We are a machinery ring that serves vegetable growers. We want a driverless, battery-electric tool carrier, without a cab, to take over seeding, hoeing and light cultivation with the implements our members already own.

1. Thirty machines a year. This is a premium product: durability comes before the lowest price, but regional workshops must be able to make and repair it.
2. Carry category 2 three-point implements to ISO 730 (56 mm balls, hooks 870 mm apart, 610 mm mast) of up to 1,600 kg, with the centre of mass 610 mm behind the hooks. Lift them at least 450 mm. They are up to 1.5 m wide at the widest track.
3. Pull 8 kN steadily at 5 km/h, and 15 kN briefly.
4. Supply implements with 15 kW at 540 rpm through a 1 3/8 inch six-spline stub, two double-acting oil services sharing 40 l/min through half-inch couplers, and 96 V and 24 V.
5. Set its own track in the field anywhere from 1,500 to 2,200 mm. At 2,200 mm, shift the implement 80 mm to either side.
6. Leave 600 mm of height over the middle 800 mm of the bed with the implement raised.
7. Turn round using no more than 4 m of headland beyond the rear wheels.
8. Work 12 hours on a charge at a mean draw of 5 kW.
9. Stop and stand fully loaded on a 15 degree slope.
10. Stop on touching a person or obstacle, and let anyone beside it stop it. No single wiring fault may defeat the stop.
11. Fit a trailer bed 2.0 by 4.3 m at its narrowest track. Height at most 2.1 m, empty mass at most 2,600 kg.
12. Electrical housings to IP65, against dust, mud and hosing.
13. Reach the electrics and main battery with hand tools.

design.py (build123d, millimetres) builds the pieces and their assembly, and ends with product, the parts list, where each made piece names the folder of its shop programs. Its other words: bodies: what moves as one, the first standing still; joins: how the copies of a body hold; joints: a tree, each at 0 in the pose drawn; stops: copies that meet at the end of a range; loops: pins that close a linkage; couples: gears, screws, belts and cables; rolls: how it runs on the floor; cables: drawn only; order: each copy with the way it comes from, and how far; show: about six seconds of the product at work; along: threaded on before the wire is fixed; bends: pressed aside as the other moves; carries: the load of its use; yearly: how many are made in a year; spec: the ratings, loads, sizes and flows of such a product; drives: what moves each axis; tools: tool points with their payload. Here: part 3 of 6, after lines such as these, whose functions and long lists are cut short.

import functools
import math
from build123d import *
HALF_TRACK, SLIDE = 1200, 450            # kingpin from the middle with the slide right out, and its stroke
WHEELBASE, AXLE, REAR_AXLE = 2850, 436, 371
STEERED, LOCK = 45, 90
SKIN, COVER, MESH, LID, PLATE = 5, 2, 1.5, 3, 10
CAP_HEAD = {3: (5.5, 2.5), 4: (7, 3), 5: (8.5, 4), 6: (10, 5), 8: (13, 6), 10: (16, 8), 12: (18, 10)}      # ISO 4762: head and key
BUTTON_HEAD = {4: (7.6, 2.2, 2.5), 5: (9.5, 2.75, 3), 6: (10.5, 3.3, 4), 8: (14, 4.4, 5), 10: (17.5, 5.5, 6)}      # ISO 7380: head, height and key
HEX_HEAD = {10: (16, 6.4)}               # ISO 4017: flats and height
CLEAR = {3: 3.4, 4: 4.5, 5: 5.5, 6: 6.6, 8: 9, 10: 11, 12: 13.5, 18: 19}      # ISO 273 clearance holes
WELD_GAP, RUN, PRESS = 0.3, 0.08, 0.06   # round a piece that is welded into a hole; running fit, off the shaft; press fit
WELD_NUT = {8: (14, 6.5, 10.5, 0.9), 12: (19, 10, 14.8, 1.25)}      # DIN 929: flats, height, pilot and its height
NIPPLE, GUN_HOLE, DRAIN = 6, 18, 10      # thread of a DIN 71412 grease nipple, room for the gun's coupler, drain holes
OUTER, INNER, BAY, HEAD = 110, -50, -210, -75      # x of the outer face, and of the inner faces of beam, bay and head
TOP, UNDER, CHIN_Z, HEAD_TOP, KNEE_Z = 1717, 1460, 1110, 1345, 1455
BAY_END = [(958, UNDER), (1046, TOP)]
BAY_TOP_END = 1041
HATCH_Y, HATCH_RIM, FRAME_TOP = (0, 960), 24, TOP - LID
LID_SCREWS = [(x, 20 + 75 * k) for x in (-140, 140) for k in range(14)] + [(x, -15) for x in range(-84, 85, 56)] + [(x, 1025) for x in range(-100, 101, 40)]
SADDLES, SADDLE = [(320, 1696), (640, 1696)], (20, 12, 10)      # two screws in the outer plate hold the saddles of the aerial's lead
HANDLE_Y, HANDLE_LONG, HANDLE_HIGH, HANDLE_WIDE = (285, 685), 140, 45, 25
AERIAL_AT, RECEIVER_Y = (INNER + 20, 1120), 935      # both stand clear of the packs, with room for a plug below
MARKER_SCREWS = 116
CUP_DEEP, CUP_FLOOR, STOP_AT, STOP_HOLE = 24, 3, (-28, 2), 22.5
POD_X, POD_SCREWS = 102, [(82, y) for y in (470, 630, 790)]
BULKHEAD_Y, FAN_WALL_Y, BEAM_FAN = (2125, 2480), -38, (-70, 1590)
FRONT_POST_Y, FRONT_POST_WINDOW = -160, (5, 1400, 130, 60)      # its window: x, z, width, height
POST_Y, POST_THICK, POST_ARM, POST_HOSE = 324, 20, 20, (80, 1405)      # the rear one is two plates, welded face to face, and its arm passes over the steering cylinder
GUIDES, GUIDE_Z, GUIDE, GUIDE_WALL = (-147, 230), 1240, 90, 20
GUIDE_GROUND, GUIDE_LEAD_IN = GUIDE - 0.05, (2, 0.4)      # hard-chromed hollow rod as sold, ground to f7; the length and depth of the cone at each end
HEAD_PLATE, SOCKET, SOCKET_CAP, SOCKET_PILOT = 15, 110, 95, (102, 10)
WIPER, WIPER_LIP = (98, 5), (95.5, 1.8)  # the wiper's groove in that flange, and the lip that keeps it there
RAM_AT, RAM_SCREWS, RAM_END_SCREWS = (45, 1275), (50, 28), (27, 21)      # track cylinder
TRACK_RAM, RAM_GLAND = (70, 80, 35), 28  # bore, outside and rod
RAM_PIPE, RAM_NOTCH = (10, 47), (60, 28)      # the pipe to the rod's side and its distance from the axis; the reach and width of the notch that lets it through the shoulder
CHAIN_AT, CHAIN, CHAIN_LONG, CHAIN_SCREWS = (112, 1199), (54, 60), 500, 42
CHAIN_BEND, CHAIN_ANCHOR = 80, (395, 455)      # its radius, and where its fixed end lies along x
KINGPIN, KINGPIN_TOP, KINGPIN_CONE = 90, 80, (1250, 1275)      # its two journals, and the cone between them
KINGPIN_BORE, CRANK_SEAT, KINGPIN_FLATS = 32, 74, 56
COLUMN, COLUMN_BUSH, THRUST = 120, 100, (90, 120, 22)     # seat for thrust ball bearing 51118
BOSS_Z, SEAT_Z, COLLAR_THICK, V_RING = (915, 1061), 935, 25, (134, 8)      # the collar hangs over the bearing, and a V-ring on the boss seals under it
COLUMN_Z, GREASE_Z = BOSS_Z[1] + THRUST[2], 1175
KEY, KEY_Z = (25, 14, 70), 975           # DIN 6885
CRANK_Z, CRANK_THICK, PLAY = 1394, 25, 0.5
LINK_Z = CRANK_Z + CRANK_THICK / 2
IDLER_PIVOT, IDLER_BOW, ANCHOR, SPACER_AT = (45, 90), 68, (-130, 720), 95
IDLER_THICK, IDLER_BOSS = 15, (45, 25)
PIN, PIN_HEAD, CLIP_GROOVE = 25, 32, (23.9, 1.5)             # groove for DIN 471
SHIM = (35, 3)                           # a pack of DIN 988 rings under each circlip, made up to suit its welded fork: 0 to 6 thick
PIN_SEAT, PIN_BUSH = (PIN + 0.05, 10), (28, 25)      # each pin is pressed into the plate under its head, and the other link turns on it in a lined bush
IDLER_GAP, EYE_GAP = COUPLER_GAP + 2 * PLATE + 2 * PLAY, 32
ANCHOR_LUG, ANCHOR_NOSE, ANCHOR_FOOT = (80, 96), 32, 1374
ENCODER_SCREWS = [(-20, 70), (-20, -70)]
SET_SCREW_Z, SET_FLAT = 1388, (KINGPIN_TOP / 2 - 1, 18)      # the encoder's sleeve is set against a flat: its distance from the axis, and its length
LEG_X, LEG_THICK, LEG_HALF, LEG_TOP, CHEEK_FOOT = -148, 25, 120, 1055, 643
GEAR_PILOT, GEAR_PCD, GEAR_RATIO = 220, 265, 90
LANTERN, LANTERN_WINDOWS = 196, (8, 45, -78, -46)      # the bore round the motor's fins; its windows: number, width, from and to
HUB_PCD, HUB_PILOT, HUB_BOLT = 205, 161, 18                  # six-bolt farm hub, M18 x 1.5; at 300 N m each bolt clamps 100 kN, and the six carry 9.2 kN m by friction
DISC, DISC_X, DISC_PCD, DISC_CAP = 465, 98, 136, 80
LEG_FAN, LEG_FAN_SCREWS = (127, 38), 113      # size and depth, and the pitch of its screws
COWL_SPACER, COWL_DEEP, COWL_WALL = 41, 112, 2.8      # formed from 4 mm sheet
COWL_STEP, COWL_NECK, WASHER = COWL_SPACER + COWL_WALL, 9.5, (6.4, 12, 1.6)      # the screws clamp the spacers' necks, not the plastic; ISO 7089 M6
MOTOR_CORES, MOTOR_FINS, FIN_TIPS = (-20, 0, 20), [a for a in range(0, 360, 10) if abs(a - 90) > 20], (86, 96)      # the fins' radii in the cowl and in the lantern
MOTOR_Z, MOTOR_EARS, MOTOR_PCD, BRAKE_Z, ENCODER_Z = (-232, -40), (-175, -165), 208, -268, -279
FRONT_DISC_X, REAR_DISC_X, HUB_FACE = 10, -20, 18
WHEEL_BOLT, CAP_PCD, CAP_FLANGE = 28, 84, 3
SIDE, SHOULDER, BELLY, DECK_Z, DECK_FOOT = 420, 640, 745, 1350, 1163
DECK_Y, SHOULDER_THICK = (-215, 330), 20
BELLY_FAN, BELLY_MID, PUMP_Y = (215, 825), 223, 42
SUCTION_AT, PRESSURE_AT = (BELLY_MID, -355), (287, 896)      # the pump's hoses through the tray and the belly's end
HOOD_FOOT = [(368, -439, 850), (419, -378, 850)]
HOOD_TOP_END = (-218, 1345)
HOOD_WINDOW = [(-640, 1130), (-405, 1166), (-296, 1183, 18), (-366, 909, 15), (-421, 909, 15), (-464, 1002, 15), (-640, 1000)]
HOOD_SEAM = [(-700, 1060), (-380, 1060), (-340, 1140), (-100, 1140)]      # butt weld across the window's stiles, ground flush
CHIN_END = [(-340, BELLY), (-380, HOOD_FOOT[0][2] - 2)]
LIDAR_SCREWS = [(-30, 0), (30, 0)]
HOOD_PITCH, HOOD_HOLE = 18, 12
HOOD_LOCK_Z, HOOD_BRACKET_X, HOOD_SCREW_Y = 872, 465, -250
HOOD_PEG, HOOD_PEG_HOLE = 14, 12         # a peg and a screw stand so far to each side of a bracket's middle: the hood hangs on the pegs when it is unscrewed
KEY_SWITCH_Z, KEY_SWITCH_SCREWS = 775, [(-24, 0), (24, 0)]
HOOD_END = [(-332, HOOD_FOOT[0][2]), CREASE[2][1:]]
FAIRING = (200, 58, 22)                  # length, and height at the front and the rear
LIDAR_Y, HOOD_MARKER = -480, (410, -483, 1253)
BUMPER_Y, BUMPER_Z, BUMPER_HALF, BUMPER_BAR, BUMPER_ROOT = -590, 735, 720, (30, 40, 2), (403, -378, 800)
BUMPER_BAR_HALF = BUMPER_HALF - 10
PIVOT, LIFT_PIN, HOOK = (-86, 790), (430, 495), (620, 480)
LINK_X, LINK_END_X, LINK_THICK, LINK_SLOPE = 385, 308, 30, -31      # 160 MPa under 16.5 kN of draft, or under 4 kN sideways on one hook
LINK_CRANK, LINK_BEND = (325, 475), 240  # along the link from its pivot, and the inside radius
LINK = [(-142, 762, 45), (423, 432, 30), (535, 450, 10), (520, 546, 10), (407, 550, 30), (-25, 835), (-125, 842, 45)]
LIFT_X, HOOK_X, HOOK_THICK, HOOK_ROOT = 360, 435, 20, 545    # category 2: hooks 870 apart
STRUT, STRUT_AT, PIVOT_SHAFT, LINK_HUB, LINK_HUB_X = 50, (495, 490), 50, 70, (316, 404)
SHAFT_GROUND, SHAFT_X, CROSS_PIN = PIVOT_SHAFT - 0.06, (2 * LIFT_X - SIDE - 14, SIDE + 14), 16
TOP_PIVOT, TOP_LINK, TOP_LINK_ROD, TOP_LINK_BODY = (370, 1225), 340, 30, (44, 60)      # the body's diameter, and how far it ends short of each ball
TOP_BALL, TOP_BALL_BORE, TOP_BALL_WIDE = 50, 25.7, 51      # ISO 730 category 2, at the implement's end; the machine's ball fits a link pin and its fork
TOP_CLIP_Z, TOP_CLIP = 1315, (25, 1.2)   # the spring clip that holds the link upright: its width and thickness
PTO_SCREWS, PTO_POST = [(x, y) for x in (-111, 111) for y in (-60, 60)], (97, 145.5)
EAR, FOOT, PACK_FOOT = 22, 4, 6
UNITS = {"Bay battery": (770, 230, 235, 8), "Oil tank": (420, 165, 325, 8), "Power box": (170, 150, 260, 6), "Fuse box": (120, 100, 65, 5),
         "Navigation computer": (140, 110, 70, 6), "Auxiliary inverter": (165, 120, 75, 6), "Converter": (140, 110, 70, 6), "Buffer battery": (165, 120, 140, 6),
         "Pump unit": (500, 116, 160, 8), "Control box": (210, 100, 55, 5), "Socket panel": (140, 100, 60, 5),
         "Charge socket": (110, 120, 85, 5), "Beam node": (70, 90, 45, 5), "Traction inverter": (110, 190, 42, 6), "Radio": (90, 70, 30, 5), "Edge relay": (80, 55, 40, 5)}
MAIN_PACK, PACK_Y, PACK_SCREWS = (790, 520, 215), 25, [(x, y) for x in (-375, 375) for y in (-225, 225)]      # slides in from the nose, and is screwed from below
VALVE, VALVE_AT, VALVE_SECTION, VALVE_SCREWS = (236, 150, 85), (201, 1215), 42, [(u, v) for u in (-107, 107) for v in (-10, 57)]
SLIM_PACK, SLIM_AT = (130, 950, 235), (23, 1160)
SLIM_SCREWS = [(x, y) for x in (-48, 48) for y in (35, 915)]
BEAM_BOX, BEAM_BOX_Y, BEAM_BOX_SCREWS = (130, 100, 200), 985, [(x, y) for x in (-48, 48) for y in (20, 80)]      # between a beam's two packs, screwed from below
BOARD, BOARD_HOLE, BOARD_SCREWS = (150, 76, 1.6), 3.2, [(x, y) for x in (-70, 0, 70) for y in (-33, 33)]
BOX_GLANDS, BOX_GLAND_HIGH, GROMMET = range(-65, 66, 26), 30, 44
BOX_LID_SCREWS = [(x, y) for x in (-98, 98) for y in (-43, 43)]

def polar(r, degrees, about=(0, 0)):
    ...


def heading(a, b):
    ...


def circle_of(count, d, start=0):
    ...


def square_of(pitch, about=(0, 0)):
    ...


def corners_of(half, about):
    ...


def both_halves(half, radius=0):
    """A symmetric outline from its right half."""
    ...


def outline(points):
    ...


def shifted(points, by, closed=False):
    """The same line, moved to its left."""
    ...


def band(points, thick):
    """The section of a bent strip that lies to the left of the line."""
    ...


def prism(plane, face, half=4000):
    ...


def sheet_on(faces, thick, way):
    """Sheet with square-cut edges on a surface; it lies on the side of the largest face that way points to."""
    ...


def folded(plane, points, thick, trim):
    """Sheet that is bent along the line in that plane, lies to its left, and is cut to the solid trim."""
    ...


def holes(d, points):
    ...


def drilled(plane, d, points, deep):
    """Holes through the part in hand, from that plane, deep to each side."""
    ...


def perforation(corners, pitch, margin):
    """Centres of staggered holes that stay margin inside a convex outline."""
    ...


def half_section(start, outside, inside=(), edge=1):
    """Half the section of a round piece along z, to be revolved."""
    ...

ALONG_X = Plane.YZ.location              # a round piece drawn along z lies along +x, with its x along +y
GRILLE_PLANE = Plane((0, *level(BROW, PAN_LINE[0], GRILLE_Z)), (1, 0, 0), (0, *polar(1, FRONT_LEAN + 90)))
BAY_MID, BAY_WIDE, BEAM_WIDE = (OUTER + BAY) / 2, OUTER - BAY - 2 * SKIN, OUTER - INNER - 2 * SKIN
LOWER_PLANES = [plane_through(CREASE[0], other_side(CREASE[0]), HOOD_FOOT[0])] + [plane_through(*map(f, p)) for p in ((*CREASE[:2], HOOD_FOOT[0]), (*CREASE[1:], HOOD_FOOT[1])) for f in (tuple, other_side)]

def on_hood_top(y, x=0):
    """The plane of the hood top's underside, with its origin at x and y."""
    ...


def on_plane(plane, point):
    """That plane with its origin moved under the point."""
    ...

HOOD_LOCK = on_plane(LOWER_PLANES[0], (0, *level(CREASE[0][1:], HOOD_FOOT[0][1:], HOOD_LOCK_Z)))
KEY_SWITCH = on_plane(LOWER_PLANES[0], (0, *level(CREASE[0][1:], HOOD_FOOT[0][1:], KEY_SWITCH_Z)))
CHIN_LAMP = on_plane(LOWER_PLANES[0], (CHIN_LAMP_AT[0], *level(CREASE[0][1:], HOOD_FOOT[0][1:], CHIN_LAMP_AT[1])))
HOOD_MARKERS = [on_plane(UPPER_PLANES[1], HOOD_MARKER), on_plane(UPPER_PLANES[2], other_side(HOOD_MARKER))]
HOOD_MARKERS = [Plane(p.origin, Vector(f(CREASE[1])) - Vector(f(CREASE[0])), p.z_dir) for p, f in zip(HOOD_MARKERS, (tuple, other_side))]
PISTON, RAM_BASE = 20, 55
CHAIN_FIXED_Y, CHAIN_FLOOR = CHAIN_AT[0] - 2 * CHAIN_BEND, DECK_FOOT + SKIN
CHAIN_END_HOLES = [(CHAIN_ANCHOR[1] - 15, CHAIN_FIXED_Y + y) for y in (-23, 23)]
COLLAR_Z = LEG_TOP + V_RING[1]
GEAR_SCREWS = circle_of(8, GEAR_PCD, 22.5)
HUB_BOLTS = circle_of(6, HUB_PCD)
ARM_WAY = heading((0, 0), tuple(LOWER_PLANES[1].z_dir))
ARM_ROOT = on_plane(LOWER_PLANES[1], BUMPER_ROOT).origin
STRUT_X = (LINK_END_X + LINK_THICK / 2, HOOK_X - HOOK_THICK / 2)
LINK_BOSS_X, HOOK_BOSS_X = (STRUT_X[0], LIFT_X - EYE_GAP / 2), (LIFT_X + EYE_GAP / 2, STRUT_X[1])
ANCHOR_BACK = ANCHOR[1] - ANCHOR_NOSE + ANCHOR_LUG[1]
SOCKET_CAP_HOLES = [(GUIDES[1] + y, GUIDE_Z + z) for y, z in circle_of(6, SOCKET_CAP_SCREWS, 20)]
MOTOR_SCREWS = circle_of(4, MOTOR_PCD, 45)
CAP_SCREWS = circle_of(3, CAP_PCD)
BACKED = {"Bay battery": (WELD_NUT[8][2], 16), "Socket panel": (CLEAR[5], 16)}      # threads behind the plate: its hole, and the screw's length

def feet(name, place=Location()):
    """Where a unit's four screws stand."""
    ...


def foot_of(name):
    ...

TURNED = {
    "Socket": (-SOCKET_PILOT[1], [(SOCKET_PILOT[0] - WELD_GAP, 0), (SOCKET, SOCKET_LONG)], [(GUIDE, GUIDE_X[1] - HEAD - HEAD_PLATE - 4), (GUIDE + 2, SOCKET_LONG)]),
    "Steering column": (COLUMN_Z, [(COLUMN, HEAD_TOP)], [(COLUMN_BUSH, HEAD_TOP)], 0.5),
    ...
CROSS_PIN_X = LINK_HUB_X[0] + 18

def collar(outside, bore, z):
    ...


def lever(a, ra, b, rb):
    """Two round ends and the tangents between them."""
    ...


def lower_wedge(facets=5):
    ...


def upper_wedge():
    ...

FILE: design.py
def skin_of(solid):
    """The faces of a wedge that look outward and forward."""
    return [f for f in solid.faces() if max(abs(v) for v in f.normal_at()) < 0.9999]


def clipped(faces, *solids):
    for solid in solids:
        faces = [piece for face in faces if (common := face & solid) for piece in common.faces()]
    return faces


def hood_side(gap=0):
    """The hood as seen from the side."""
    foot = HOOD_FOOT[0][2]
    top = [(y, on_hood_top(y).origin.Z - gap) for y in (HOOD_TOP_END[0], -700)]
    return prism(Plane.YZ, outline([(-700, foot), *HOOD_END, *top]))


@functools.cache
def hood_faces():
    waist = upper_wedge().fuse(Solid.make_box(2400, 1200, 360, Plane((-1200, -1300, 800))))
    return clipped(skin_of(lower_wedge()), hood_side(), waist), clipped(skin_of(upper_wedge()), hood_side(), lower_wedge())


def round_window(z):
    """The hood's lower panel, from HOOD_SEAM up or down to z."""
    window, half = prism(Plane.YZ, outline(HOOD_WINDOW)), prism(Plane.YZ, outline([*HOOD_SEAM, (HOOD_SEAM[-1][0], z), (HOOD_SEAM[0][0], z)]))
    return sheet_on([piece for face in clipped(hood_faces()[0], half) if (rest := face - window) for piece in rest.faces()], COVER, (0, -1, 0))


def make_hood_skirt():
    with BuildPart() as part:
        add(round_window(BELLY))
        drilled(HOOD_LOCK, CLEAR[8], [(0, 0)], 5)
    return part.part


def make_hood_waist():
    with BuildPart() as part:
        add(round_window(DECK_Z))
    return part.part


def make_hood_brow():
    with BuildPart() as part:
        add(sheet_on(hood_faces()[1], COVER, (0, -1, 0)))
        for plane in HOOD_MARKERS:
            drilled(plane, CLEAR[4], [(u * MARKER_SCREWS / 2, 0) for u in (-1, 1)], 5)
            drilled(plane, 8, [(0, 0)], 5)
    return part.part


def make_hood_top():
    with BuildPart() as part:
        extrude(clipped([on_hood_top(-400) * Face.make_rect(1400, 600)], upper_wedge(), Solid.make_box(2400, 600, 600, Plane((-1200, HOOD_TOP_END[0] - 600, 1000)))), amount=COVER, dir=on_hood_top(0).z_dir)
        drilled(on_hood_top(HOOD_SCREW_Y), CLEAR[5], [(x * (HOOD_BRACKET_X + HOOD_PEG), 0) for x in (-1, 1)], 5)
        drilled(on_hood_top(HOOD_SCREW_Y), HOOD_PEG_HOLE, [(x * (HOOD_BRACKET_X - HOOD_PEG), 0) for x in (-1, 1)], 5)
        drilled(on_hood_top(LIDAR_Y), CLEAR[5], LIDAR_SCREWS, 5)
        drilled(on_hood_top(LIDAR_Y), 14, [(0, 20)], 5)
    return part.part


def make_hood_mesh():
    faces = clipped(skin_of(lower_wedge()), prism(Plane.YZ, outline(shifted(HOOD_WINDOW, 10, True))))
    window = prism(Plane.YZ, outline(HOOD_WINDOW))
    with BuildPart() as part:
        add(sheet_on(faces, MESH, (0, 1, 0)))
        spots = []
        for plane in LOWER_PLANES:
            flat = [f for f in clipped([f for f in faces if f.geom_type == GeomType.PLANE and abs(f.normal_at().dot(plane.z_dir)) > 0.9999], window)][0]
            grid = on_plane(plane, flat.center())
            near = [grid.location * Pos(*at) for at in perforation(both_halves([(380, -170), (380, 170)]), HOOD_PITCH, 0)]
            spots += [at for at in near if flat.is_inside(at.position, 0.01) and flat.outer_wire().distance_to(at.position) > HOOD_HOLE / 2 + 3]
        with Locations(*spots):
            Cylinder(HOOD_HOLE / 2, 4 * MESH, mode=Mode.SUBTRACT)
    return part.part


def make_lidar_fairing():
    """Stands on the hood top behind the lidar, along +y."""
    with BuildPart() as part:
        with BuildSketch(Plane.XZ):
            add(band([(55, -70), (55, 0, 5), (-55, 0, 5), (-55, -70)], COVER))
        extrude(amount=-FAIRING[0])
        with BuildSketch(Plane.YZ):
            add(outline([(0, -FAIRING[1]), (FAIRING[0], -FAIRING[2]), (FAIRING[0], -80), (0, -80)]))
        extrude(amount=60, both=True, mode=Mode.SUBTRACT)
    return part.part


def make_hood_bracket():
    corner, tip = on_hood_top(DECK_Y[0]).origin, on_hood_top(HOOD_SCREW_Y - 24).origin
    with BuildPart() as part:
        with BuildSketch(Plane.YZ):
            add(band([(DECK_Y[0], 1262), (corner.Y, corner.Z, 15), (tip.Y, tip.Z)], SKIN))
        extrude(amount=2 * HOOD_PEG, both=True)
        drilled(on_hood_top(HOOD_SCREW_Y), 5, [(-HOOD_PEG, 0), (HOOD_PEG, 0)], 8)
    return part.part


def make_chin():
    top = CHIN_END[1][1]
    reach = prism(Plane.YZ, outline([(-700, BELLY), *CHIN_END, (-700, top)])).fuse(Solid.make_box(80, 300, 60, Plane((-40, -700, top - 20))))
    with BuildPart() as part:
        add(sheet_on(clipped(skin_of(lower_wedge(3)), reach.clean()), SKIN, (0, 1, 0)))
        drilled(HOOD_LOCK, WELD_NUT[8][2], [(0, 0)], 8)
        for plane in (KEY_SWITCH, CHIN_LAMP):
            drilled(plane, STOP_HOLE, [(0, 0)], 8)
        drilled(KEY_SWITCH, 4, KEY_SWITCH_SCREWS, 8)
    return part.part


def make_bumper_arm():
    """Points along +x from the chin."""
    lean, foot = -LOWER_PLANES[1].z_dir.Z / math.hypot(*tuple(LOWER_PLANES[1].z_dir)[:2]), BUMPER_Z + BUMPER_BAR[1] / 2
    long = (BUMPER_Y - 8 - ARM_ROOT.Y) / math.sin(math.radians(ARM_WAY))
    with BuildPart() as part:
        with BuildSketch(Plane.XZ):
            add(outline([((foot - ARM_ROOT.Z) * lean + 0.1, foot), (long, foot), (long, foot + 10, 4), (0.72 * long, foot + 14, 60), ((835 - ARM_ROOT.Z) * lean + 0.1, 835)]))
        extrude(amount=PLATE / 2, both=True)
    return part.part


def make_bumper_bar():
    wide, high, wall = BUMPER_BAR
    with BuildPart() as part:
        with BuildSketch(Plane.YZ):
            RectangleRounded(wide, high, 2 * wall)
            RectangleRounded(wide - 2 * wall, high - 2 * wall, wall, mode=Mode.SUBTRACT)
        extrude(amount=BUMPER_BAR_HALF, both=True)
    return part.part


# ================================================================ hitch
@functools.cache
def make_lower_link_left():
    along = Plane((0, *PIVOT), (0, *polar(1, LINK_SLOPE)), Vector(0, *polar(1, LINK_SLOPE)).cross(Vector(1, 0, 0)))
    root, end = LINK_X - LINK_THICK / 2, LINK_END_X - LINK_THICK / 2
    with BuildPart() as part:
        add(folded(along, [(-200, root), (LINK_CRANK[0], root, LINK_BEND), (LINK_CRANK[1], end, LINK_BEND + LINK_THICK), (900, end)], LINK_THICK, prism(Plane.YZ, outline(LINK))))
        drilled(Plane.YZ.offset(LINK_X), LINK_HUB + WELD_GAP, [PIVOT], LINK_THICK)
        drilled(Plane.YZ.offset(LINK_END_X), PIN, [LIFT_PIN], LINK_THICK)
    return part.part


def make_lower_link_right():
    return mirror(make_lower_link_left(), Plane.YZ)


def make_link_hub():
    with BuildPart() as part:
        revolve(half_section(*TURNED["Link hub"]), Axis.Z)
        drilled(Plane.XZ, CROSS_PIN, [(0, CROSS_PIN_X)], LINK_HUB)
    return part.part


def make_pivot_shaft():
    with BuildPart() as part:
        with BuildSketch(Plane.XY.offset(SHAFT_X[0])):
            Circle(SHAFT_GROUND / 2)
        extrude(amount=SHAFT_X[1] - SHAFT_X[0])
        drilled(Plane.XZ, CROSS_PIN, [(0, CROSS_PIN_X)], PIVOT_SHAFT)
    return part.part


def make_hook_plate():
    with BuildPart() as part:
        with BuildSketch(Plane.YZ):
            add(outline([(395, 535, 30), (395, 450, 30), (468, 425, 30), (HOOK_ROOT, 425), (HOOK_ROOT, 535)]))
            holes(PIN, [LIFT_PIN])
        extrude(amount=HOOK_THICK / 2, both=True)
    return part.part


def make_hook_strut():
    with BuildPart() as part:
        with BuildSketch(Plane.XY.offset(STRUT_X[0])):
            Circle(STRUT / 2)
        extrude(amount=STRUT_X[1] - STRUT_X[0])
    return part.part


def make_link_boss():
    return collar(STRUT, PIN, LINK_BOSS_X)


def make_hook_boss():
    return collar(STRUT, PIN, HOOK_BOSS_X)


def make_stop_board():
    with BuildPart() as part:
        with BuildSketch():
            Rectangle(*BOARD[:2])
            holes(BOARD_HOLE, BOARD_SCREWS)
        extrude(amount=BOARD[2])
    return part.part


# ================================================================ bought parts, modelled to their outsides
def hexagon(flats, z, high, mode=Mode.ADD):
    extrude(Pos(0, 0, z) * Face(Wire.make_polygon(circle_of(6, flats / math.cos(math.pi / 6)))), amount=high, dir=(0, 0, 1), mode=mode)


def block(x, y, z, mode=Mode.ADD):
    add(Solid.make_box(x[1] - x[0], y[1] - y[0], z[1] - z[0], Plane((x[0], y[0], z[0]))), mode=mode)


def rod(d, z, at=(0, 0), plane=Plane.XY, mode=Mode.ADD):
    add(Solid.make_cylinder(d / 2, z[1] - z[0], Plane(plane.from_local_coords((*at, z[0])), z_dir=plane.z_dir)), mode=mode)


def spun(points):
    with BuildPart() as part:
        revolve(Plane.XZ * outline(points), Axis.Z)
    return part.part


def ring(bore, outside, z):
    return spun([(bore / 2, z[0]), (outside / 2, z[0]), (outside / 2, z[1]), (bore / 2, z[1])])


@functools.cache
def make_screw(name):
    """ISO 4762, ISO 7380, ISO 4017 or ISO 4026, by its name."""
    kind, size = name.split()[:2]
    d, long = map(float, size.lstrip("M").split("x"))
    with BuildPart() as part:
        if kind == "ISO7380":
            wide, high, key = BUTTON_HEAD[d]
            add(spun([(0, 0), (wide / 2, 0), (wide / 2, 0.15 * high), (0.45 * wide, 0.4 * high), (0.22 * wide + 0.3, high), (0, high)]))
            hexagon(key, 0.4 * high, high, Mode.SUBTRACT)
        elif kind == "ISO4762":
            rod(CAP_HEAD[d][0], (0, d))
            hexagon(CAP_HEAD[d][1], 0.45 * d, d, Mode.SUBTRACT)
        elif kind == "ISO4017":
            hexagon(HEX_HEAD[d][0], 0, HEX_HEAD[d][1])
        rod(d, (-long, 0))
        if kind == "ISO4026":
            hexagon(d / 2, -0.4 * long, d, Mode.SUBTRACT)
    return part.part


def make_wheel_bolt():
    with BuildPart() as part:
        rod(HUB_BOLT, (-WHEEL_BOLT, 0))
        rod(34, (0, 3))
        hexagon(24, 3, 13)
    return part.part


def make_idler_screw():
    """ISO 7379 shoulder screw 25 x 120."""
    with BuildPart() as part:
        add(spun([(0, -22), (10, -22), (10, 0), (12.47, 0), (12.47, 120.2), (18, 120.2), (18, 136), (0, 136)]))
        hexagon(12, 127, 10, Mode.SUBTRACT)
    return part.part


def make_nut(d, flats, thick):
    with BuildPart() as part:
        hexagon(flats, 0, thick)
        rod(d, (0, thick), mode=Mode.SUBTRACT)
    return part.part


def make_weld_nut(d):
    flats, high, pilot, deep = WELD_NUT[d]
    with BuildPart() as part:
        hexagon(flats, 0, high - deep)
        rod(pilot - 0.1, (-deep, 0))
        rod(d, (-deep, high), mode=Mode.SUBTRACT)
    return part.part


def make_grease_nipple():
    with BuildPart() as part:
        add(spun([(0, -5.5), (NIPPLE / 2, -5.5), (NIPPLE / 2, 0), (2.4, 3), (2.4, 5.5), (3.25, 7), (2, 9.5), (0, 9.5)]))
        hexagon(7, 0, 3)
    return part.part


def make_slotted_nut(d, outside, thick):
    with BuildPart() as part:
        add(ring(d, outside, (0, thick)))
        with PolarLocations(outside / 2, 4, 45):
            Box(5, 7, 3 * thick, mode=Mode.SUBTRACT)
    return part.part


def make_cowl_spacer():
    return spun([(CLEAR[6] / 2, 0), (7, 0), (7, COWL_SPACER), (COWL_NECK / 2, COWL_SPACER), (COWL_NECK / 2, COWL_STEP), (CLEAR[6] / 2, COWL_STEP)])


def make_dowel(d, long):
    return spun([(0, 0), (d / 2 - 1, 0), (d / 2, 1), (d / 2, long - 1), (d / 2 - 1, long), (0, long)])


def make_circlip():
    with BuildPart() as part:
        add(ring(CLIP_GROOVE[0], 31, (0, 1.2)))
        block((0, 20), (-1.5, 1.5), (0, 2), Mode.SUBTRACT)
    return part.part


def make_shim():
    return ring(PIN + 0.1, SHIM[0], (0, SHIM[1]))


def make_key():
    with BuildPart() as part:
        with BuildSketch(Plane.YZ):
            SlotOverall(KEY[2] - 0.1, KEY[0], rotation=90)
        extrude(amount=KEY[1])
    return part.part


def make_taper_cone(bore, outside, wide):
    """The large end is at z = 0."""
    return spun([(bore / 2, 0), ((bore + outside) / 4 + 2, 0), ((bore + outside) / 4 - 2, wide), (bore / 2, wide)])


def make_taper_cup(bore, outside, wide):
    return spun([((bore + outside) / 4 + 2.04, 0), (outside / 2, 0), (outside / 2, wide), ((bore + outside) / 4 - 1.96, wide)])


def make_thrust_washer(upper):
    half = THRUST[2] / 2
    return ring(THRUST[0] + 2, THRUST[1], (half + 0.02, THRUST[2])) if upper else ring(*THRUST[:2], (0, half))


def make_v_ring():
    """V-120L, the narrow profile, for a fitted width of 8: it is stretched onto the boss, and the collar above bends its lip down."""
    bore, outside, high = COLUMN / 2 - 1.5, V_RING[0] / 2, V_RING[1] + 1
    return spun([(bore, 0), (outside - 1, 0), (outside - 1, 4.5), (bore + 3.5, 4.5), (outside, high - 1), (outside, high), (outside - 1, high), (bore, 5.5)])

def make_wiper():
    """As sold: its lip is smaller than the tube."""
    r, (groove, wide) = GUIDE_GROUND / 2, WIPER
    return spun([(r + 0.8, 0), (groove / 2, 0), (groove / 2, wide), (WIPER_LIP[0] / 2 - 0.2, wide), (r + 0.6, wide + 3), (r - 0.3, wide + 3), (r + 0.8, wide - 1)])


def make_saddle():
    """Its foot is z = 0; a tie holds the lead on its top."""
    long, wide, high = SADDLE
    with BuildPart() as part:
        block((-long / 2, long / 2), (-wide / 2, wide / 2), (0, high))
        drilled(Plane.XY, 5, [(0, 0)], high - 2)
    return part.part


def make_kingpin_plug():
    return spun([(0, -2), (KINGPIN_BORE / 2 + 3, -2), (KINGPIN_BORE / 2 + 3, 0), (KINGPIN_BORE / 2, 0), (KINGPIN_BORE / 2, 12), (0, 12)])


def make_lined_bush(long):
    return ring(PIN, PIN_BUSH[0] + PRESS, (-long / 2, long / 2))


def make_grease_cap():
    with BuildPart() as part:
        add(spun([(31, -6), (33.9, -6), (33.9, 0), (50, 0), (50, CAP_FLANGE), (34, CAP_FLANGE), (34, 22, 9), (0, 22), (0, 19), (31, 19, 6)]))
        drilled(Plane.XY, CLEAR[5], CAP_SCREWS, 5)
    return part.part


def make_tyre(d, wide, rim, lugs, lug):
    """Axis z. Seen from +z the tread runs anticlockwise."""
    top, seat, half, bead = d / 2, rim / 2, wide / 2, 0.43 * wide
    waist = seat + 0.45 * (top - seat)
    side = [(seat, bead), (seat + 30, bead), (waist - 14, half, 60), (waist + 30, half - 8), (top - lug - 22, half - 20), (top - lug - 9, half - 40), (top - lug, 34)]
    inside = [(seat - 1, bead - 16), (seat + 30, bead - 16), (waist - 10, half - 16), (top - lug - 34, half - 32), (top - lug - 16, 40)]
    whole = lambda line: line + [(r, -z, *rest) for r, z, *rest in line[::-1] if z]
    pitch = 360 / lugs
    # a lug's sections: along the axis, round the tyre in pitches, and the radii of its root and its top
    rows = [(-8, 0.88, top - lug - 10, top), (0.3 * half, 0.52, top - lug - 12, top), (0.62 * half, 0.25, top - lug - 28, top - 3), (0.88 * half, 0.08, waist - 6, top - 7), (half, 0.02, waist + 8, top - 14)]
    section = lambda z, at, low, high: Wire.make_polygon([(*polar(r, (at + k - 0.2 * (top - r) / (top - waist)) * pitch), z) for r, k in ((low, -0.13), (high, -0.08), (high, 0.08), (low, 0.13))])
    bars = [Solid.make_loft([section(way * z, *rest) for z, *rest in rows], True) for way in (1, -1)]
    with BuildPart() as part:
        add(spun(whole(side)))
        add([Rot(0, 0, (k + n / 2 + 0.35) * pitch) * bars[n] for k in range(lugs) for n in (0, 1)], clean=False)
        add(spun(whole(inside)), clean=False, mode=Mode.SUBTRACT)
    return part.part


def rim_face(tyre):
    return 0.43 * tyre["wide"] + 5


def make_rim(tyre, disc):
    seat, bead = tyre["rim"] / 2, 0.43 * tyre["wide"]
    half = [(seat + 32, bead + 12), (seat + 24, bead), (seat, bead), (seat, bead - 36), (seat - 20, bead - 52)]
    under = [(seat - 25, bead - 50), (seat - 5, bead - 34), (seat - 5, bead + 5), (seat + 21, bead + 5), (seat + 28, bead + 15)]
    other = lambda line: [(r, -z) for r, z in line[::-1]]
    with BuildPart() as part:
        add(spun(half + other(half) + other(under) + under))
        add(ring(HUB_PILOT, 2 * seat - 46, (disc, disc + PLATE)))
        drilled(Plane.XY.offset(disc), CLEAR[HUB_BOLT], HUB_BOLTS, 12)
    return part.part


def make_wheel_gearbox():
    """The motor lies in its lantern, whose windows let the cooling air out into the rim."""
    pilot, seat, (count, wide, start, end) = GEAR_PILOT / 2 - 0.05, MOTOR_EARS[1], LANTERN_WINDOWS
    with BuildPart() as part:
        add(spun([(LANTERN / 2, seat), (pilot, seat), (pilot, LEG_X), (147, LEG_X), (147, LEG_X + 18), (pilot, LEG_X + 18), (pilot, -24), (68, -24), (68, 40), (73, 40), (73, 52), (60, 52), (60, -38), (75.2, -38), (75.2, end), (LANTERN / 2, end)]))
        with Locations((0, 0, (start + end) / 2)), PolarLocations(LANTERN / 2 + 5, count):
            Box(20, wide, end - start, mode=Mode.SUBTRACT)
        drilled(Plane.XY.offset(LEG_X), CLEAR[12], GEAR_SCREWS, 20)
        drilled(Plane.XY.offset(seat), 6, MOTOR_SCREWS, 14)
    return part.part


def make_wheel_gearbox_hub():
    with BuildPart() as part:
        add(spun([(68.05, -23.8), (108, -23.8), (108, -10), (122, -10), (122, FRONT_DISC_X), (HUB_PILOT / 2 - 0.1, FRONT_DISC_X), (HUB_PILOT / 2 - 0.1, DISC_X), (DISC_CAP / 2, DISC_X), (DISC_CAP / 2, DISC_X + 9, 3), (0, DISC_X + 9),
                  (0, 52.2), (73.2, 52.2), (73.2, 39.8), (68.05, 39.8)]))
        drilled(Plane.XY.offset(FRONT_DISC_X), HUB_BOLT, HUB_BOLTS, 21)
        drilled(Plane.XY.offset(DISC_X), 10, circle_of(4, DISC_PCD), 20)
    return part.part


def make_wheel_gearbox_sun():
    return spun([(12.5, -36), (59.9, -36), (59.9, 52), (0, 52), (0, -10), (12.5, -10)])


def make_traction_motor():
    with BuildPart() as part:
        add(spun([(12.55, MOTOR_Z[0]), (75, MOTOR_Z[0]), (75, MOTOR_Z[1]), (12.55, MOTOR_Z[1]), (12.55, -55), (45.5, -55), (45.5, -217), (12.55, -217)]))
        for tip, start, end in ((FIN_TIPS[0], MOTOR_Z[0], MOTOR_EARS[0]), (FIN_TIPS[1], MOTOR_EARS[0], -60)):
            with BuildSketch(Plane.XY.offset(start)):
                with Locations(*[Rot(0, 0, a) * Pos(74, 0) for a in MOTOR_FINS]):
                    Rectangle(tip - 74, 3, align=(Align.MIN, Align.CENTER))
            extrude(amount=end - start)
        with BuildSketch(Plane.XY.offset(MOTOR_EARS[0])):
            with PolarLocations(74, 4, 45):
                Rectangle(GEAR_PILOT / 2 - 75, 18, align=(Align.MIN, Align.CENTER))
            holes(CLEAR[6], MOTOR_SCREWS)
        extrude(amount=MOTOR_EARS[1] - MOTOR_EARS[0])
    return part.part


def make_traction_rotor():
    return spun([(0, ENCODER_Z + 4), (12.5, ENCODER_Z + 4), (12.5, -216.9), (45, -216.9), (45, -55.1), (12.5, -55.1), (12.5, -12), (0, -12)])


def make_traction_brake():
    return ring(26, 140, (BRAKE_Z, MOTOR_Z[0]))


def make_traction_encoder():
    return spun([(13, BRAKE_Z), (30, BRAKE_Z), (30, ENCODER_Z), (0, ENCODER_Z), (0, ENCODER_Z + 3), (13, ENCODER_Z + 3)])


def make_take_off_case():
    """Along z, rearward from the face that it is bolted to: fan cowl, finned motor with its terminal box, flange and gear."""
    with BuildPart() as part:
        add(spun([(0, -280), (70, -280), (70, -285), (95, -285, 12), (95, -235), (78, -235), (78, 0), (82, 0), (82, 88), (22.55, 88), (22.55, 74), (70, 74), (70, 0), (15.05, 0), (15.05, -20), (60.5, -20), (60.5, -260), (0, -260)]))
        with BuildSketch():
            with PolarLocations(84, 36):
                Rectangle(16, 4)
        extrude(amount=-235)
        block((-112, -70), (-30, 30), (-115, -35))
        with BuildSketch():
            RectangleRounded(2 * PTO_SCREWS[3][0] + 28, 170, 16)
            holes(150, [(0, 0)])
            holes(CLEAR[12], PTO_SCREWS)
        extrude(amount=14)
    return part.part


def make_take_off_rotor():
    return spun([(0, -259.9), (60, -259.9), (60, -20.1), (15, -20.1), (15, 30), (0, 30)])


def make_take_off_shaft():
    """1 3/8 inch stub with six splines, ISO 500 type 1."""
    with BuildPart() as part:
        add(spun([(15.1, 0.1), (69.9, 0.1), (69.9, 73.9), (22.5, 73.9), (22.5, 98), (17.45, 98), (17.45, 172), (14, 176), (0, 176), (0, 30.2), (15.1, 30.2)]))
        with Locations((0, 0, 142)), PolarLocations(17.5, 6):
            Box(6, 7, 76, mode=Mode.SUBTRACT)
    return part.part


def make_ram_barrel(size, valve):
    """Along +x from its eye, whose pin lies along z. valve: the block of valves on its side, from and to along x, and how far it stands out."""
    bore, outside, shank, _, stroke = size
    end = RAM_BASE + stroke + PISTON
    with BuildPart() as part:
        rod(52, (-EYE_GAP / 2 + PLAY, EYE_GAP / 2 - PLAY))
        block((0, 46), (-22, 22), (-EYE_GAP / 2 + PLAY, EYE_GAP / 2 - PLAY))
        rod(outside, (45, end + 26), plane=Plane.YZ)
        block(valve[:2], (0, valve[2]), (-outside / 2 + 2, outside / 2 - 2))
        rod(bore, (RAM_BASE, end), plane=Plane.YZ, mode=Mode.SUBTRACT)
        rod(shank + RUN, (end, end + 30), plane=Plane.YZ, mode=Mode.SUBTRACT)
        rod(PIN, (-20, 20), mode=Mode.SUBTRACT)
    return part.part


def make_ram_rod(size, wide):
    """Along -x from its eye."""
    bore, _, shank, closed, _ = size
    with BuildPart() as part:
        rod(48, (-wide / 2, wide / 2))
        block((-34, 0), (-12, 12), (-wide / 2, wide / 2))
        rod(shank, (RAM_BASE - closed, -32), plane=Plane.YZ)
        rod(bore - RUN, (RAM_BASE - closed, RAM_BASE - closed + PISTON), plane=Plane.YZ)
        rod(PIN, (-20, 20), mode=Mode.SUBTRACT)
    return part.part


def make_track_barrel():
    """Along z; its flange stands on z = 0. Both ports and the two lock valves are in its cap, and a pipe leads from there to the rod's side."""
    (bore, outside, shank), floor = TRACK_RAM, -RAM_GLAND - PISTON - SLIDE
    with BuildPart() as part:
        with BuildSketch():
            RectangleRounded(2 * RAM_SCREWS[0] + 26, 2 * RAM_SCREWS[1] + 28, 12)
            holes(CLEAR[12], corners_of(RAM_SCREWS, (0, 0)))
        extrude(amount=PLATE)
        rod(outside, (floor - 60, 0))
        rod(RAM_PIPE[0], (floor - 30, -RAM_GLAND), (-RAM_PIPE[1], 0))
        for z in (floor - 30, -RAM_GLAND - 4):
            rod(RAM_NOTCH[1] - 6, (4 - RAM_NOTCH[0], 4 - outside / 2), (0, z), Plane.YZ)
        for y in (-18, 18):
            rod(24, (floor - 85, floor - 60), (0, y))
        rod(bore, (floor, -RAM_GLAND), mode=Mode.SUBTRACT)
        rod(shank + RUN, (-RAM_GLAND, 12), mode=Mode.SUBTRACT)
    return part.part


def make_track_rod():
    (bore, _, shank), end = TRACK_RAM, HALF_TRACK + HEAD - SHOULDER
    with BuildPart() as part:
        with BuildSketch(Plane.XY.offset(end)):
            RectangleRounded(2 * RAM_END_SCREWS[0] + 24, 2 * RAM_END_SCREWS[1] + 24, 10)
            holes(CLEAR[12], corners_of(RAM_END_SCREWS, (0, 0)))
        extrude(amount=-12)
        rod(48, (end - 22, end))         # the coupling in which the rod floats sideways, so that only the tubes carry the beam
        rod(shank, (-RAM_GLAND, end))
        rod(bore - RUN, (-RAM_GLAND - PISTON, -RAM_GLAND))
    return part.part


def make_energy_chain():
    """The run that stays straight, along -z from its end bracket. The links that roll round the bend are drawn among the cables."""
    wide, high = CHAIN
    with BuildPart() as part:
        block((-wide / 2, wide / 2), (-CHAIN_SCREWS - 9, CHAIN_SCREWS + 9), (-3, 0))
        block((-wide / 2 + 2, wide / 2 - 2), (-high / 2, high / 2), (-CHAIN_LONG, 0))
        for k in range(CHAIN_LONG // 32):
            block((-wide / 2, wide / 2), (-high / 2 + 5, high / 2 - 5), (-32 * k - 30, -32 * k - 12))
        block((-wide / 2 + 4, wide / 2 - 4), (-high / 2 + 3, high / 2 - 3), (-CHAIN_LONG, 0), Mode.SUBTRACT)
        drilled(Plane.XY, CLEAR[6], [(0, -CHAIN_SCREWS), (0, CHAIN_SCREWS)], 4)
    return part.part


def make_chain_anchor():
    """The chain's fixed end, along x; it stands on z = 0, and two screws go into its side bands from below."""
    wide, high = CHAIN
    with BuildPart() as part:
        block(CHAIN_ANCHOR, (-wide / 2 - 3, wide / 2 + 3), (0, high + 1))
        block(CHAIN_ANCHOR, (-17, 17), (4, high - 2), Mode.SUBTRACT)
        drilled(Plane.XY, 6, [(x, y - CHAIN_FIXED_Y) for x, y in CHAIN_END_HOLES], 12)
    return part.part


def ball(d, wide, at=0):
    """A ball with flat ends, about (at, 0, 0)."""
    return Pos(at, 0, 0) * (Solid.make_sphere(d / 2) & Solid.make_box(2 * d, 2 * d, wide, Plane((-d, -d, -wide / 2))))


def make_top_ball(bore=PIN, wide=IDLER_GAP - 2 * PLAY):
    with BuildPart() as part:
        add(ball(TOP_BALL, 34))
        rod(33, (-wide / 2, wide / 2))
        rod(bore, (-wide, wide), mode=Mode.SUBTRACT)
    return part.part


def make_top_link():
    """A turnbuckle along +x, with a ball at each end: the machine's is a piece of its own."""
    body, short = TOP_LINK_BODY
    with BuildPart() as part:
        for x in (0, TOP_LINK):
            rod(70, (-13, 13), (x, 0))
        rod(TOP_LINK_ROD, (20, TOP_LINK - 20), plane=Plane.YZ)
        rod(body, (short, TOP_LINK - short), plane=Plane.YZ)
        rod(12, (-70, 70), (TOP_LINK / 2, 0))
        add(ball(TOP_BALL + RUN, 40), mode=Mode.SUBTRACT)
        add(ball(TOP_BALL - 1, 40, TOP_LINK), mode=Mode.SUBTRACT)
        add(Pos(TOP_LINK, 0, 0) * make_top_ball(TOP_BALL_BORE, TOP_BALL_WIDE))
    return part.part


def make_top_link_clip():
    """Stands on z = 0, with its jaws round an axis along y."""
    (wide, thick), centre, r = TOP_CLIP, (0, TOP_PIVOT[0] - DECK_Y[1]), TOP_LINK_BODY[0] / 2
    jaw = [(8, 0), (8, 12), *[polar(r + thick, a, centre) for a in range(-60, 41, 20)], (r + 3, centre[1] + 27)]
    with BuildPart() as part:
        with BuildSketch(Plane.XZ):
            add(band([(-u, v) for u, v in jaw[::-1]] + jaw, thick))
        extrude(amount=wide / 2, both=True)
        drilled(Plane.XY, CLEAR[5], [(0, 0)], 3)
    return part.part


def make_hook():
    """Weld-on hook for a category 2 ball of 56, with its latch and release ring."""
    y, z = HOOK
    with BuildPart() as part:
        with BuildSketch(Plane.YZ):
            add(outline([(HOOK_ROOT, 425), (y + 60, 420, 50), (y + 92, z + 50, 8), (y + 70, z + 78, 6), (y + 28, z + 20), (y + 28, z - 28, 27.9), (y - 28, z - 28, 27.9), (y - 28, z + 26), (y + 4, z + 36, 4), (y + 14, z + 95, 15), (y - 30, z + 135, 8), (HOOK_ROOT + 8, z + 120, 12), (HOOK_ROOT, 535)]))
            with Locations((y - 45, z + 140)):
                Circle(20)
                Circle(11, mode=Mode.SUBTRACT)
        extrude(amount=17, both=True)
    return part.part


def make_steering_encoder():
    with BuildPart() as part:
        rod(122, (0, 20))
        for at in ENCODER_SCREWS:
            extrude(lever((0, 0), 30, at, 8), amount=FOOT)
        rod(112, (0, 6), mode=Mode.SUBTRACT)
        rod(92.4, (0, 20), mode=Mode.SUBTRACT)
        drilled(Plane.XY, CLEAR[5], ENCODER_SCREWS, 6)
    return part.part


def make_encoder_sleeve():
    with BuildPart() as part:
        add(ring(KINGPIN_TOP, 92, (5 + 0.5, CRANK_Z - HEAD_TOP)))
        drilled(Plane.YZ.offset(-KINGPIN_TOP / 2), 5, [(0, SET_SCREW_Z - HEAD_TOP)], 10)
    return part.part


def make_unit(name):
    """A sealed box on two feet, with its plugs or couplers."""
    long, wide, high, screw = UNITS[name]
    with BuildPart() as part:
        with BuildSketch():
            RectangleRounded(long + 2 * EAR, wide, 5)
            holes(CLEAR[screw], feet(name))
        extrude(amount=foot_of(name))
        if name == "Pump unit":
            block((-long / 2, long / 2), (-45, 45), (0, 25))
            rod(high - 10, (-long / 2 + 15, 90), (0, high / 2 + 5), Plane.YZ)
            block((90, long / 2 - 15), (-40, 40), (20, high - 30))
            block((long / 2 - 15, PUMP_Y - SUCTION_AT[1] + 25), (-24, 24), (65, 115))      # suction elbow
            block((185, 230), (-75, -40), (6, 38))      # pressure outlet
        else:
            with BuildSketch():
                RectangleRounded(long, wide, 6)
            extrude(amount=high)
        if name == "Oil tank":           # its top overhangs the cooler, whose three fans draw through the hood's mesh
            block((-long / 2, long / 2), (-wide / 2 - 100, 0), (200, high))
            rod(60, (high, high + 24), (100, 30))
            block((-185, 185), (-wide / 2 - 50, 0), (72, 200))
            for x in (-122, 0, 122):
                rod(112, (wide / 2 + 40, wide / 2 + 55), (x, 135), Plane.XZ, Mode.SUBTRACT)
        if name == "Power box":          # sixteen glands: ten on the side of this ridge, the others above it
            block((-79, 51), (0, wide / 2 + 55), (10, 180))
        if name == "Auxiliary inverter":      # five glands on the front of its terminal cover
            block((-60, -10), (-50, 50), (high, high + 30))
        if name == "Socket panel":
            for x, d in ((-32, 62), (38, 42)):
                rod(d, (high, high + 25), (x, 0))
        if name == "Charge socket":      # its mouth faces forward, above the leg's top at any track
            add(Plane.YZ * Pos(4, high - 39) * ring(54, 68, (long / 2, long / 2 + 12)))
        if name == "Control box":
            block((-long / 2 + 14, long / 2 - 14), (-wide / 2 + 4, wide / 2 - 4), (FOOT, high), Mode.SUBTRACT)
            for at in BOARD_SCREWS:
                rod(7, (FOOT, FOOT + 8), at)
            drilled(Plane.XY.offset(FOOT + 8), 3, BOARD_SCREWS, 8)
            drilled(Plane.XY.offset(high), 4, BOX_LID_SCREWS, 12)
            drilled(Plane.XZ.offset(wide / 2), 16, [(x, BOX_GLAND_HIGH) for x in BOX_GLANDS], 6)
    return part.part


def make_main_battery():
    """On two runners, with an angled plug on its front."""
    wide, long, high = MAIN_PACK
    with BuildPart() as part:
        block((-wide / 2, wide / 2), (-long / 2, long / 2), (5, high))
        for x, _ in PACK_SCREWS[::2]:
            block((x - 20, x + 20), (-long / 2, long / 2), (0, 5))
        block((-20, 60), (-long / 2 - 48, 0), (12, 72))
        drilled(Plane.XY, 10, PACK_SCREWS, 20)
    return part.part


def make_valve_block():
    """A manifold on z = 0, with the coils of five sections along its top and two pairs of couplers on its back."""
    wide, high, deep = VALVE
    with BuildPart() as part:
        block((-wide / 2, wide / 2), (-high / 2, high / 2), (0, deep))
        for at in [(k * VALVE_SECTION, z) for k in range(-2, 3) for z in (22, deep - 22)]:
            rod(34, (-high / 2 - 50, 0), at, Plane.XZ)
        for at in corners_of((30, 26), (0, -10)):      # ISO 7241-A half-inch couplers
            add(Pos(*at) * ring(20.5, 38, (deep, deep + 45)))
        drilled(Plane.XY, CLEAR[8], VALVE_SCREWS, deep)
    return part.part


def make_key_switch():
    """The panel's face is z = 0."""
    with BuildPart() as part:
        with BuildSketch():
            add([lever((0, 0), 15, at, 7) for at in KEY_SWITCH_SCREWS])
            holes(CLEAR[4], KEY_SWITCH_SCREWS)
        extrude(amount=3)
        rod(22, (-34, 10))
    return part.part


def make_control_box_lid():
    with BuildPart() as part:
        with BuildSketch():
            RectangleRounded(*UNITS["Control box"][:2], 6)
            holes(CLEAR[4], BOX_LID_SCREWS)
        extrude(amount=FOOT)
    return part.part


def make_slim_battery():
    wide, long, high = SLIM_PACK
    with BuildPart() as part:
        block((-wide / 2, wide / 2), (0, long), (0, high))
        drilled(Plane.XY, 8, SLIM_SCREWS, 14)
    return part.part


def make_beam_box():
    wide, long, high = BEAM_BOX
    with BuildPart() as part:
        block((-wide / 2, wide / 2), (0, long), (0, high))
        drilled(Plane.XY, 6, BEAM_BOX_SCREWS, 12)
    return part.part


def make_fan(size, pitch, hole, deep=25):
    with BuildPart() as part:
        with BuildSketch():
            RectangleRounded(size, size, 6)
            holes(size - 6, [(0, 0)])
            Circle(22)
            with PolarLocations(size / 4 + 6, 7):
                Rectangle(size / 2 - 14, 9)
            holes(hole, square_of(pitch))
        extrude(amount=deep)
    return part.part


def make_leg_fan():
    """Its mouth flares out into the corners."""
    size, deep = LEG_FAN
    with BuildPart() as part:
        add(make_fan(size, LEG_FAN_SCREWS, 4, deep))
        with BuildSketch(Plane.XY.offset(deep)):
            Circle(74)
            Rectangle(size - 3, size - 3, mode=Mode.INTERSECT)
        extrude(amount=-6, mode=Mode.SUBTRACT)
    return part.part


def make_marker():
    with BuildPart() as part:
        with BuildSketch():
            add(outline(both_halves([(56, -18, 4), (68, -8, 4), (68, 8, 4), (56, 18, 4)])))
            holes(CLEAR[4], [(u * MARKER_SCREWS / 2, 0) for u in (-1, 1)])
        extrude(amount=6)
        with BuildSketch(Plane.XY.offset(6)):
            RectangleRounded(100, 30, 6)
        extrude(amount=7, taper=15)
    return part.part


def make_stop_button():
    """The panel's face is z = 0."""
    return spun([(0, -24), (11, -24), (11, 0), (15, 0), (15, 14), (11, 14), (11, 26), (21, 29), (21, 43, 7), (0, 43)])


def make_chin_lamp():
    """The panel's face is z = 0."""
    return spun([(0, -28), (11, -28), (11, 0), (17, 0), (17, 5), (13, 5), (13, 16, 9), (0, 16)])


def make_aerial():
    return spun([(0, -16), (6, -16), (6, 0), (13, 0), (13, 8), (5, 20), (4, 45), (2, 50), (2, 135), (4.5, 140), (4.5, 163), (0, 163)])


def make_receiver():
    return spun([(0, -14), (8, -14), (8, 0), (65, 0), (65, 10, 6), (30, 22), (0, 22)])


def make_beacon():
    return spun([(0, -16), (6, -16), (6, 0), (50, 0), (50, 54), (46, 56), (46, 135, 24), (0, 135)])


def make_lidar():
    with BuildPart() as part:
        with BuildSketch():
            add(outline(both_halves([(52, -58, 40), (52, 48, 4)])))
        extrude(amount=58)
        drilled(Plane.XY, 5, LIDAR_SCREWS, 12)
    return part.part


def make_gland():
    with BuildPart() as part:
        rod(32, (-10, 0))
        hexagon(46, 0, 8)
        rod(40, (8, 14))
        hexagon(48, 14, 20)
        add(spun([(0, 34), (23, 34), (15, 44), (0, 44)]))
        rod(20, (-10, 44), mode=Mode.SUBTRACT)
    return part.part


def make_box_gland():
    with BuildPart() as part:
        rod(16, (-7, 0))
        hexagon(20, 0, 14)
        add(spun([(0, 14), (9.5, 14), (6.5, 19), (0, 19)]))
        rod(10, (-7, 19), mode=Mode.SUBTRACT)
    return part.part


def make_grommet():
    groove = GROMMET / 2
    return spun([(16, -2), (groove + 2, -2), (groove + 2, 0), (groove, 0), (groove, SKIN), (groove + 5, SKIN), (groove + 5, SKIN + 3), (16, SKIN + 3)])


def make_blanking_plug():
    with BuildPart() as part:
        rod(32, (-10, 0))
        hexagon(40, 0, 7)
    return part.part


def make_contact_edge(long, high, deep):
    """A rubber switching strip along x; its back is y = 0."""
    with BuildPart() as part:
        with BuildSketch(Plane.YZ):
            add(outline([(0, high / 2), (0, -high / 2), (-deep, 8 - high / 2, high / 2 - 11), (-deep, high / 2 - 8, high / 2 - 11)]))
        extrude(amount=long / 2, both=True)
    return part.part


# ================================================================ where every copy stands
SIDES = {"right": -1, "left": 1}
ON_BEAM = ("beam", "rear wheel", "idler", "coupler", "steering barrel", "steering rod")
ON_LEG = ("leg", "front wheel", "rotor")
COPIES = {}                              # piece: [(side, body, place)]
SCREWS = {}                              # piece: the standard screw that it is


def root(body, side):
    """The frame that a body's places are given in."""
    kingpin = Pos(SIDES.get(side, 0) * HALF_TRACK, 0, 0)
    return kingpin if body in ON_BEAM else kingpin * Rot(0, 0, STEERED) if body in ON_LEG else Location()


def mirrored(place, even):
    """The place on the right side, for a piece that is symmetric along its own axis even."""
    plane, flip = Plane(place), lambda v, k=1: Vector(-k * v.X, k * v.Y, k * v.Z)
    return Plane(flip(plane.origin), flip(plane.x_dir, -1 if even == "x" else 1), flip(plane.z_dir, -1 if even == "z" else 1)).location


def one(piece, body, *places):
    COPIES.setdefault(piece, []).extend((None, body, place) for place in places or [Location()])


def pair(piece, body, *places, even="x", handed=False):
    """The same on both sides; a place may depend on the angle by which that wheel is turned out."""
    for side, s in SIDES.items():
        for place in places or [Location()]:
            place = place(s * STEERED) if callable(place) else place
            own = f"{side} {body}" if body in ON_BEAM + ON_LEG + ("link", "lift barrel", "lift rod") else body
            COPIES.setdefault(f"{piece} {side}" if handed else piece, []).append((side, own, root(body, side) * (place if s > 0 else mirrored(place, even))))


def screws(piece, size, stand, body, places):
    SCREWS[piece] = size
    stand(piece, body, *places)


def up(points, z):
    return [Pos(x, y, z) for x, y in points]


def down(points, z):
    return [Pos(x, y, z) * Rot(180, 0, 0) for x, y in points]


def outward(x, y=0, z=0):
    return Pos(x, y, z) * ALONG_X


def inward(x, y=0, z=0):
    return outward(x, y, z) * Rot(0, 180, 0)


def on_unit(name, places):
    return [foot * Pos(0, 0, foot_of(name)) for place in places for foot in feet(name, place)]


def unit_screw(name):
    d = UNITS[name][3]
    return f"ISO4762 M{d}x{BACKED[name][1] if name in BACKED else 10 if d == 5 else 12}"


def behind(name, places):
    """Where a unit's weld nuts stand, on the back of the plate."""
    return [foot * Pos(0, 0, -SKIN) * Rot(180, 0, 0) for place in places for foot in feet(name, place)]


def link_at(a, b, z=LINK_Z):
    return Pos(*a[:2], z) * Rot(0, 0, heading(a, b))


# side beams
for piece in ("Outer plate", "Inner plate", "Leg liner", "Beam back", "Head front", "Head pan", "Pod"):
    pair(piece, "beam", handed=True)
pair("Bay wall", "beam", Pos(BAY + SKIN / 2, 0, 0))
pair("Bay end", "beam", Pos((BAY + INNER) / 2 + SKIN, 0, 0))
pair("Beam floor", "beam", Pos(0, 0, UNDER + SKIN / 2), even="z")
pair("Bay top", "beam", Pos(BAY_MID, 0, FRAME_TOP))
pair("Bay gusset", "beam", Pos(0, BAY_END[0][0], UNDER + SKIN / 2), Pos(0, BAY_TOP_END, FRAME_TOP - SKIN / 2), even="z")
pair("Head plate", "beam", Pos(HEAD + HEAD_PLATE / 2, 0, 0))
pair("Head deck", "beam", Pos(0, 0, HEAD_TOP - PLATE / 2), even="z")
pair("Head post", "beam", Pos(0, POST_Y, 0), Pos(0, POST_Y - POST_THICK, 0), even="y")
pair("Front post", "beam", Pos(0, FRONT_POST_Y, 0), even="y")
pair("Idler boss", "beam", Pos(*IDLER_PIVOT, HEAD_TOP - IDLER_BOSS[1]))
pair("Steering column", "beam", Rot(0, 0, -90))
pair("Grease nipple", "beam", inward(-COLUMN / 2, 0, GREASE_Z))
pair("Thrust collar", "beam", Pos(0, 0, COLLAR_Z))
pair("Column gusset", "beam", Location(), Rot(0, 0, 180))
pair("Socket", "beam", *[outward(HEAD + HEAD_PLATE, y, GUIDE_Z) for y in GUIDES])
pair("Socket cap", "beam", outward(OUTER + LID / 2, GUIDES[1], GUIDE_Z), even="z")
screws("Socket cap screw", "ISO7380 M4x8", pair, "beam", [outward(OUTER + LID, *at) for at in SOCKET_CAP_HOLES])
pair("Saddle", "beam", *[inward(OUTER - SKIN, *at) for at in SADDLES])
screws("Saddle screw", "ISO7380 M5x12", pair, "beam", [outward(OUTER, *at) for at in SADDLES])
pair("Bulkhead", "beam", *[Pos((OUTER + INNER) / 2, y, (TOP + UNDER) / 2) for y in BULKHEAD_Y], even="y")
pair("Fan wall", "beam", Pos(0, FAN_WALL_Y, -0.5), even="y")
pair("Front eye", "beam", Pos(BAY - PLATE / 2, 0, 0))
pair("Rear eye", "beam", Pos(INNER - PLATE / 2, 0, 0))
pair("Anchor fin", "beam", Pos(ANCHOR[0] + (ANCHOR_LUG[0] + PLATE) / 2, 0, 0))
pair("Anchor back", "beam", Pos(0, ANCHOR_BACK + PLATE / 2, 0), even="y")
pair("Anchor tail", "beam", Pos(ANCHOR[0], 0, 0))
pair("Anchor lug", "beam", *[Pos(*ANCHOR, LINK_Z + z * (EYE_GAP + PLATE) / 2) for z in (1, -1)])
pair("Stub axle", "beam", outward(0, WHEELBASE, REAR_AXLE))
pair("Lid", "beam", Pos(BAY_MID, 0, FRAME_TOP))
pair("Handle", "beam", *[Pos(BAY_MID, y, TOP) for y in HANDLE_Y])
pair("Receiver", "beam", Pos(BAY_MID, RECEIVER_Y, TOP))
pair("Receiver nut", "beam", *down([(BAY_MID, RECEIVER_Y)], FRAME_TOP))
pair("Grommet", "beam", Pos(0, 0, UNDER))
pair("Aerial", "beam", Pos(*AERIAL_AT, TOP))
pair("Aerial nut", "beam", *down([AERIAL_AT], TOP - SKIN))
screws("Lid screw", "ISO7380 M8x12", pair, "beam", up([(BAY_MID + x, y) for x, y in LID_SCREWS], TOP))      # class 10.9, tightened to 28 N m
screws("Pod screw", "ISO7380 M5x8", pair, "beam", down(POD_SCREWS, UNDER - COVER))
pair("Grille mesh", "beam", GRILLE_PLANE.offset(MESH / 2).location, even="z")
pair("Grille frame", "beam", GRILLE_PLANE.offset(MESH + COVER / 2).location, even="z")
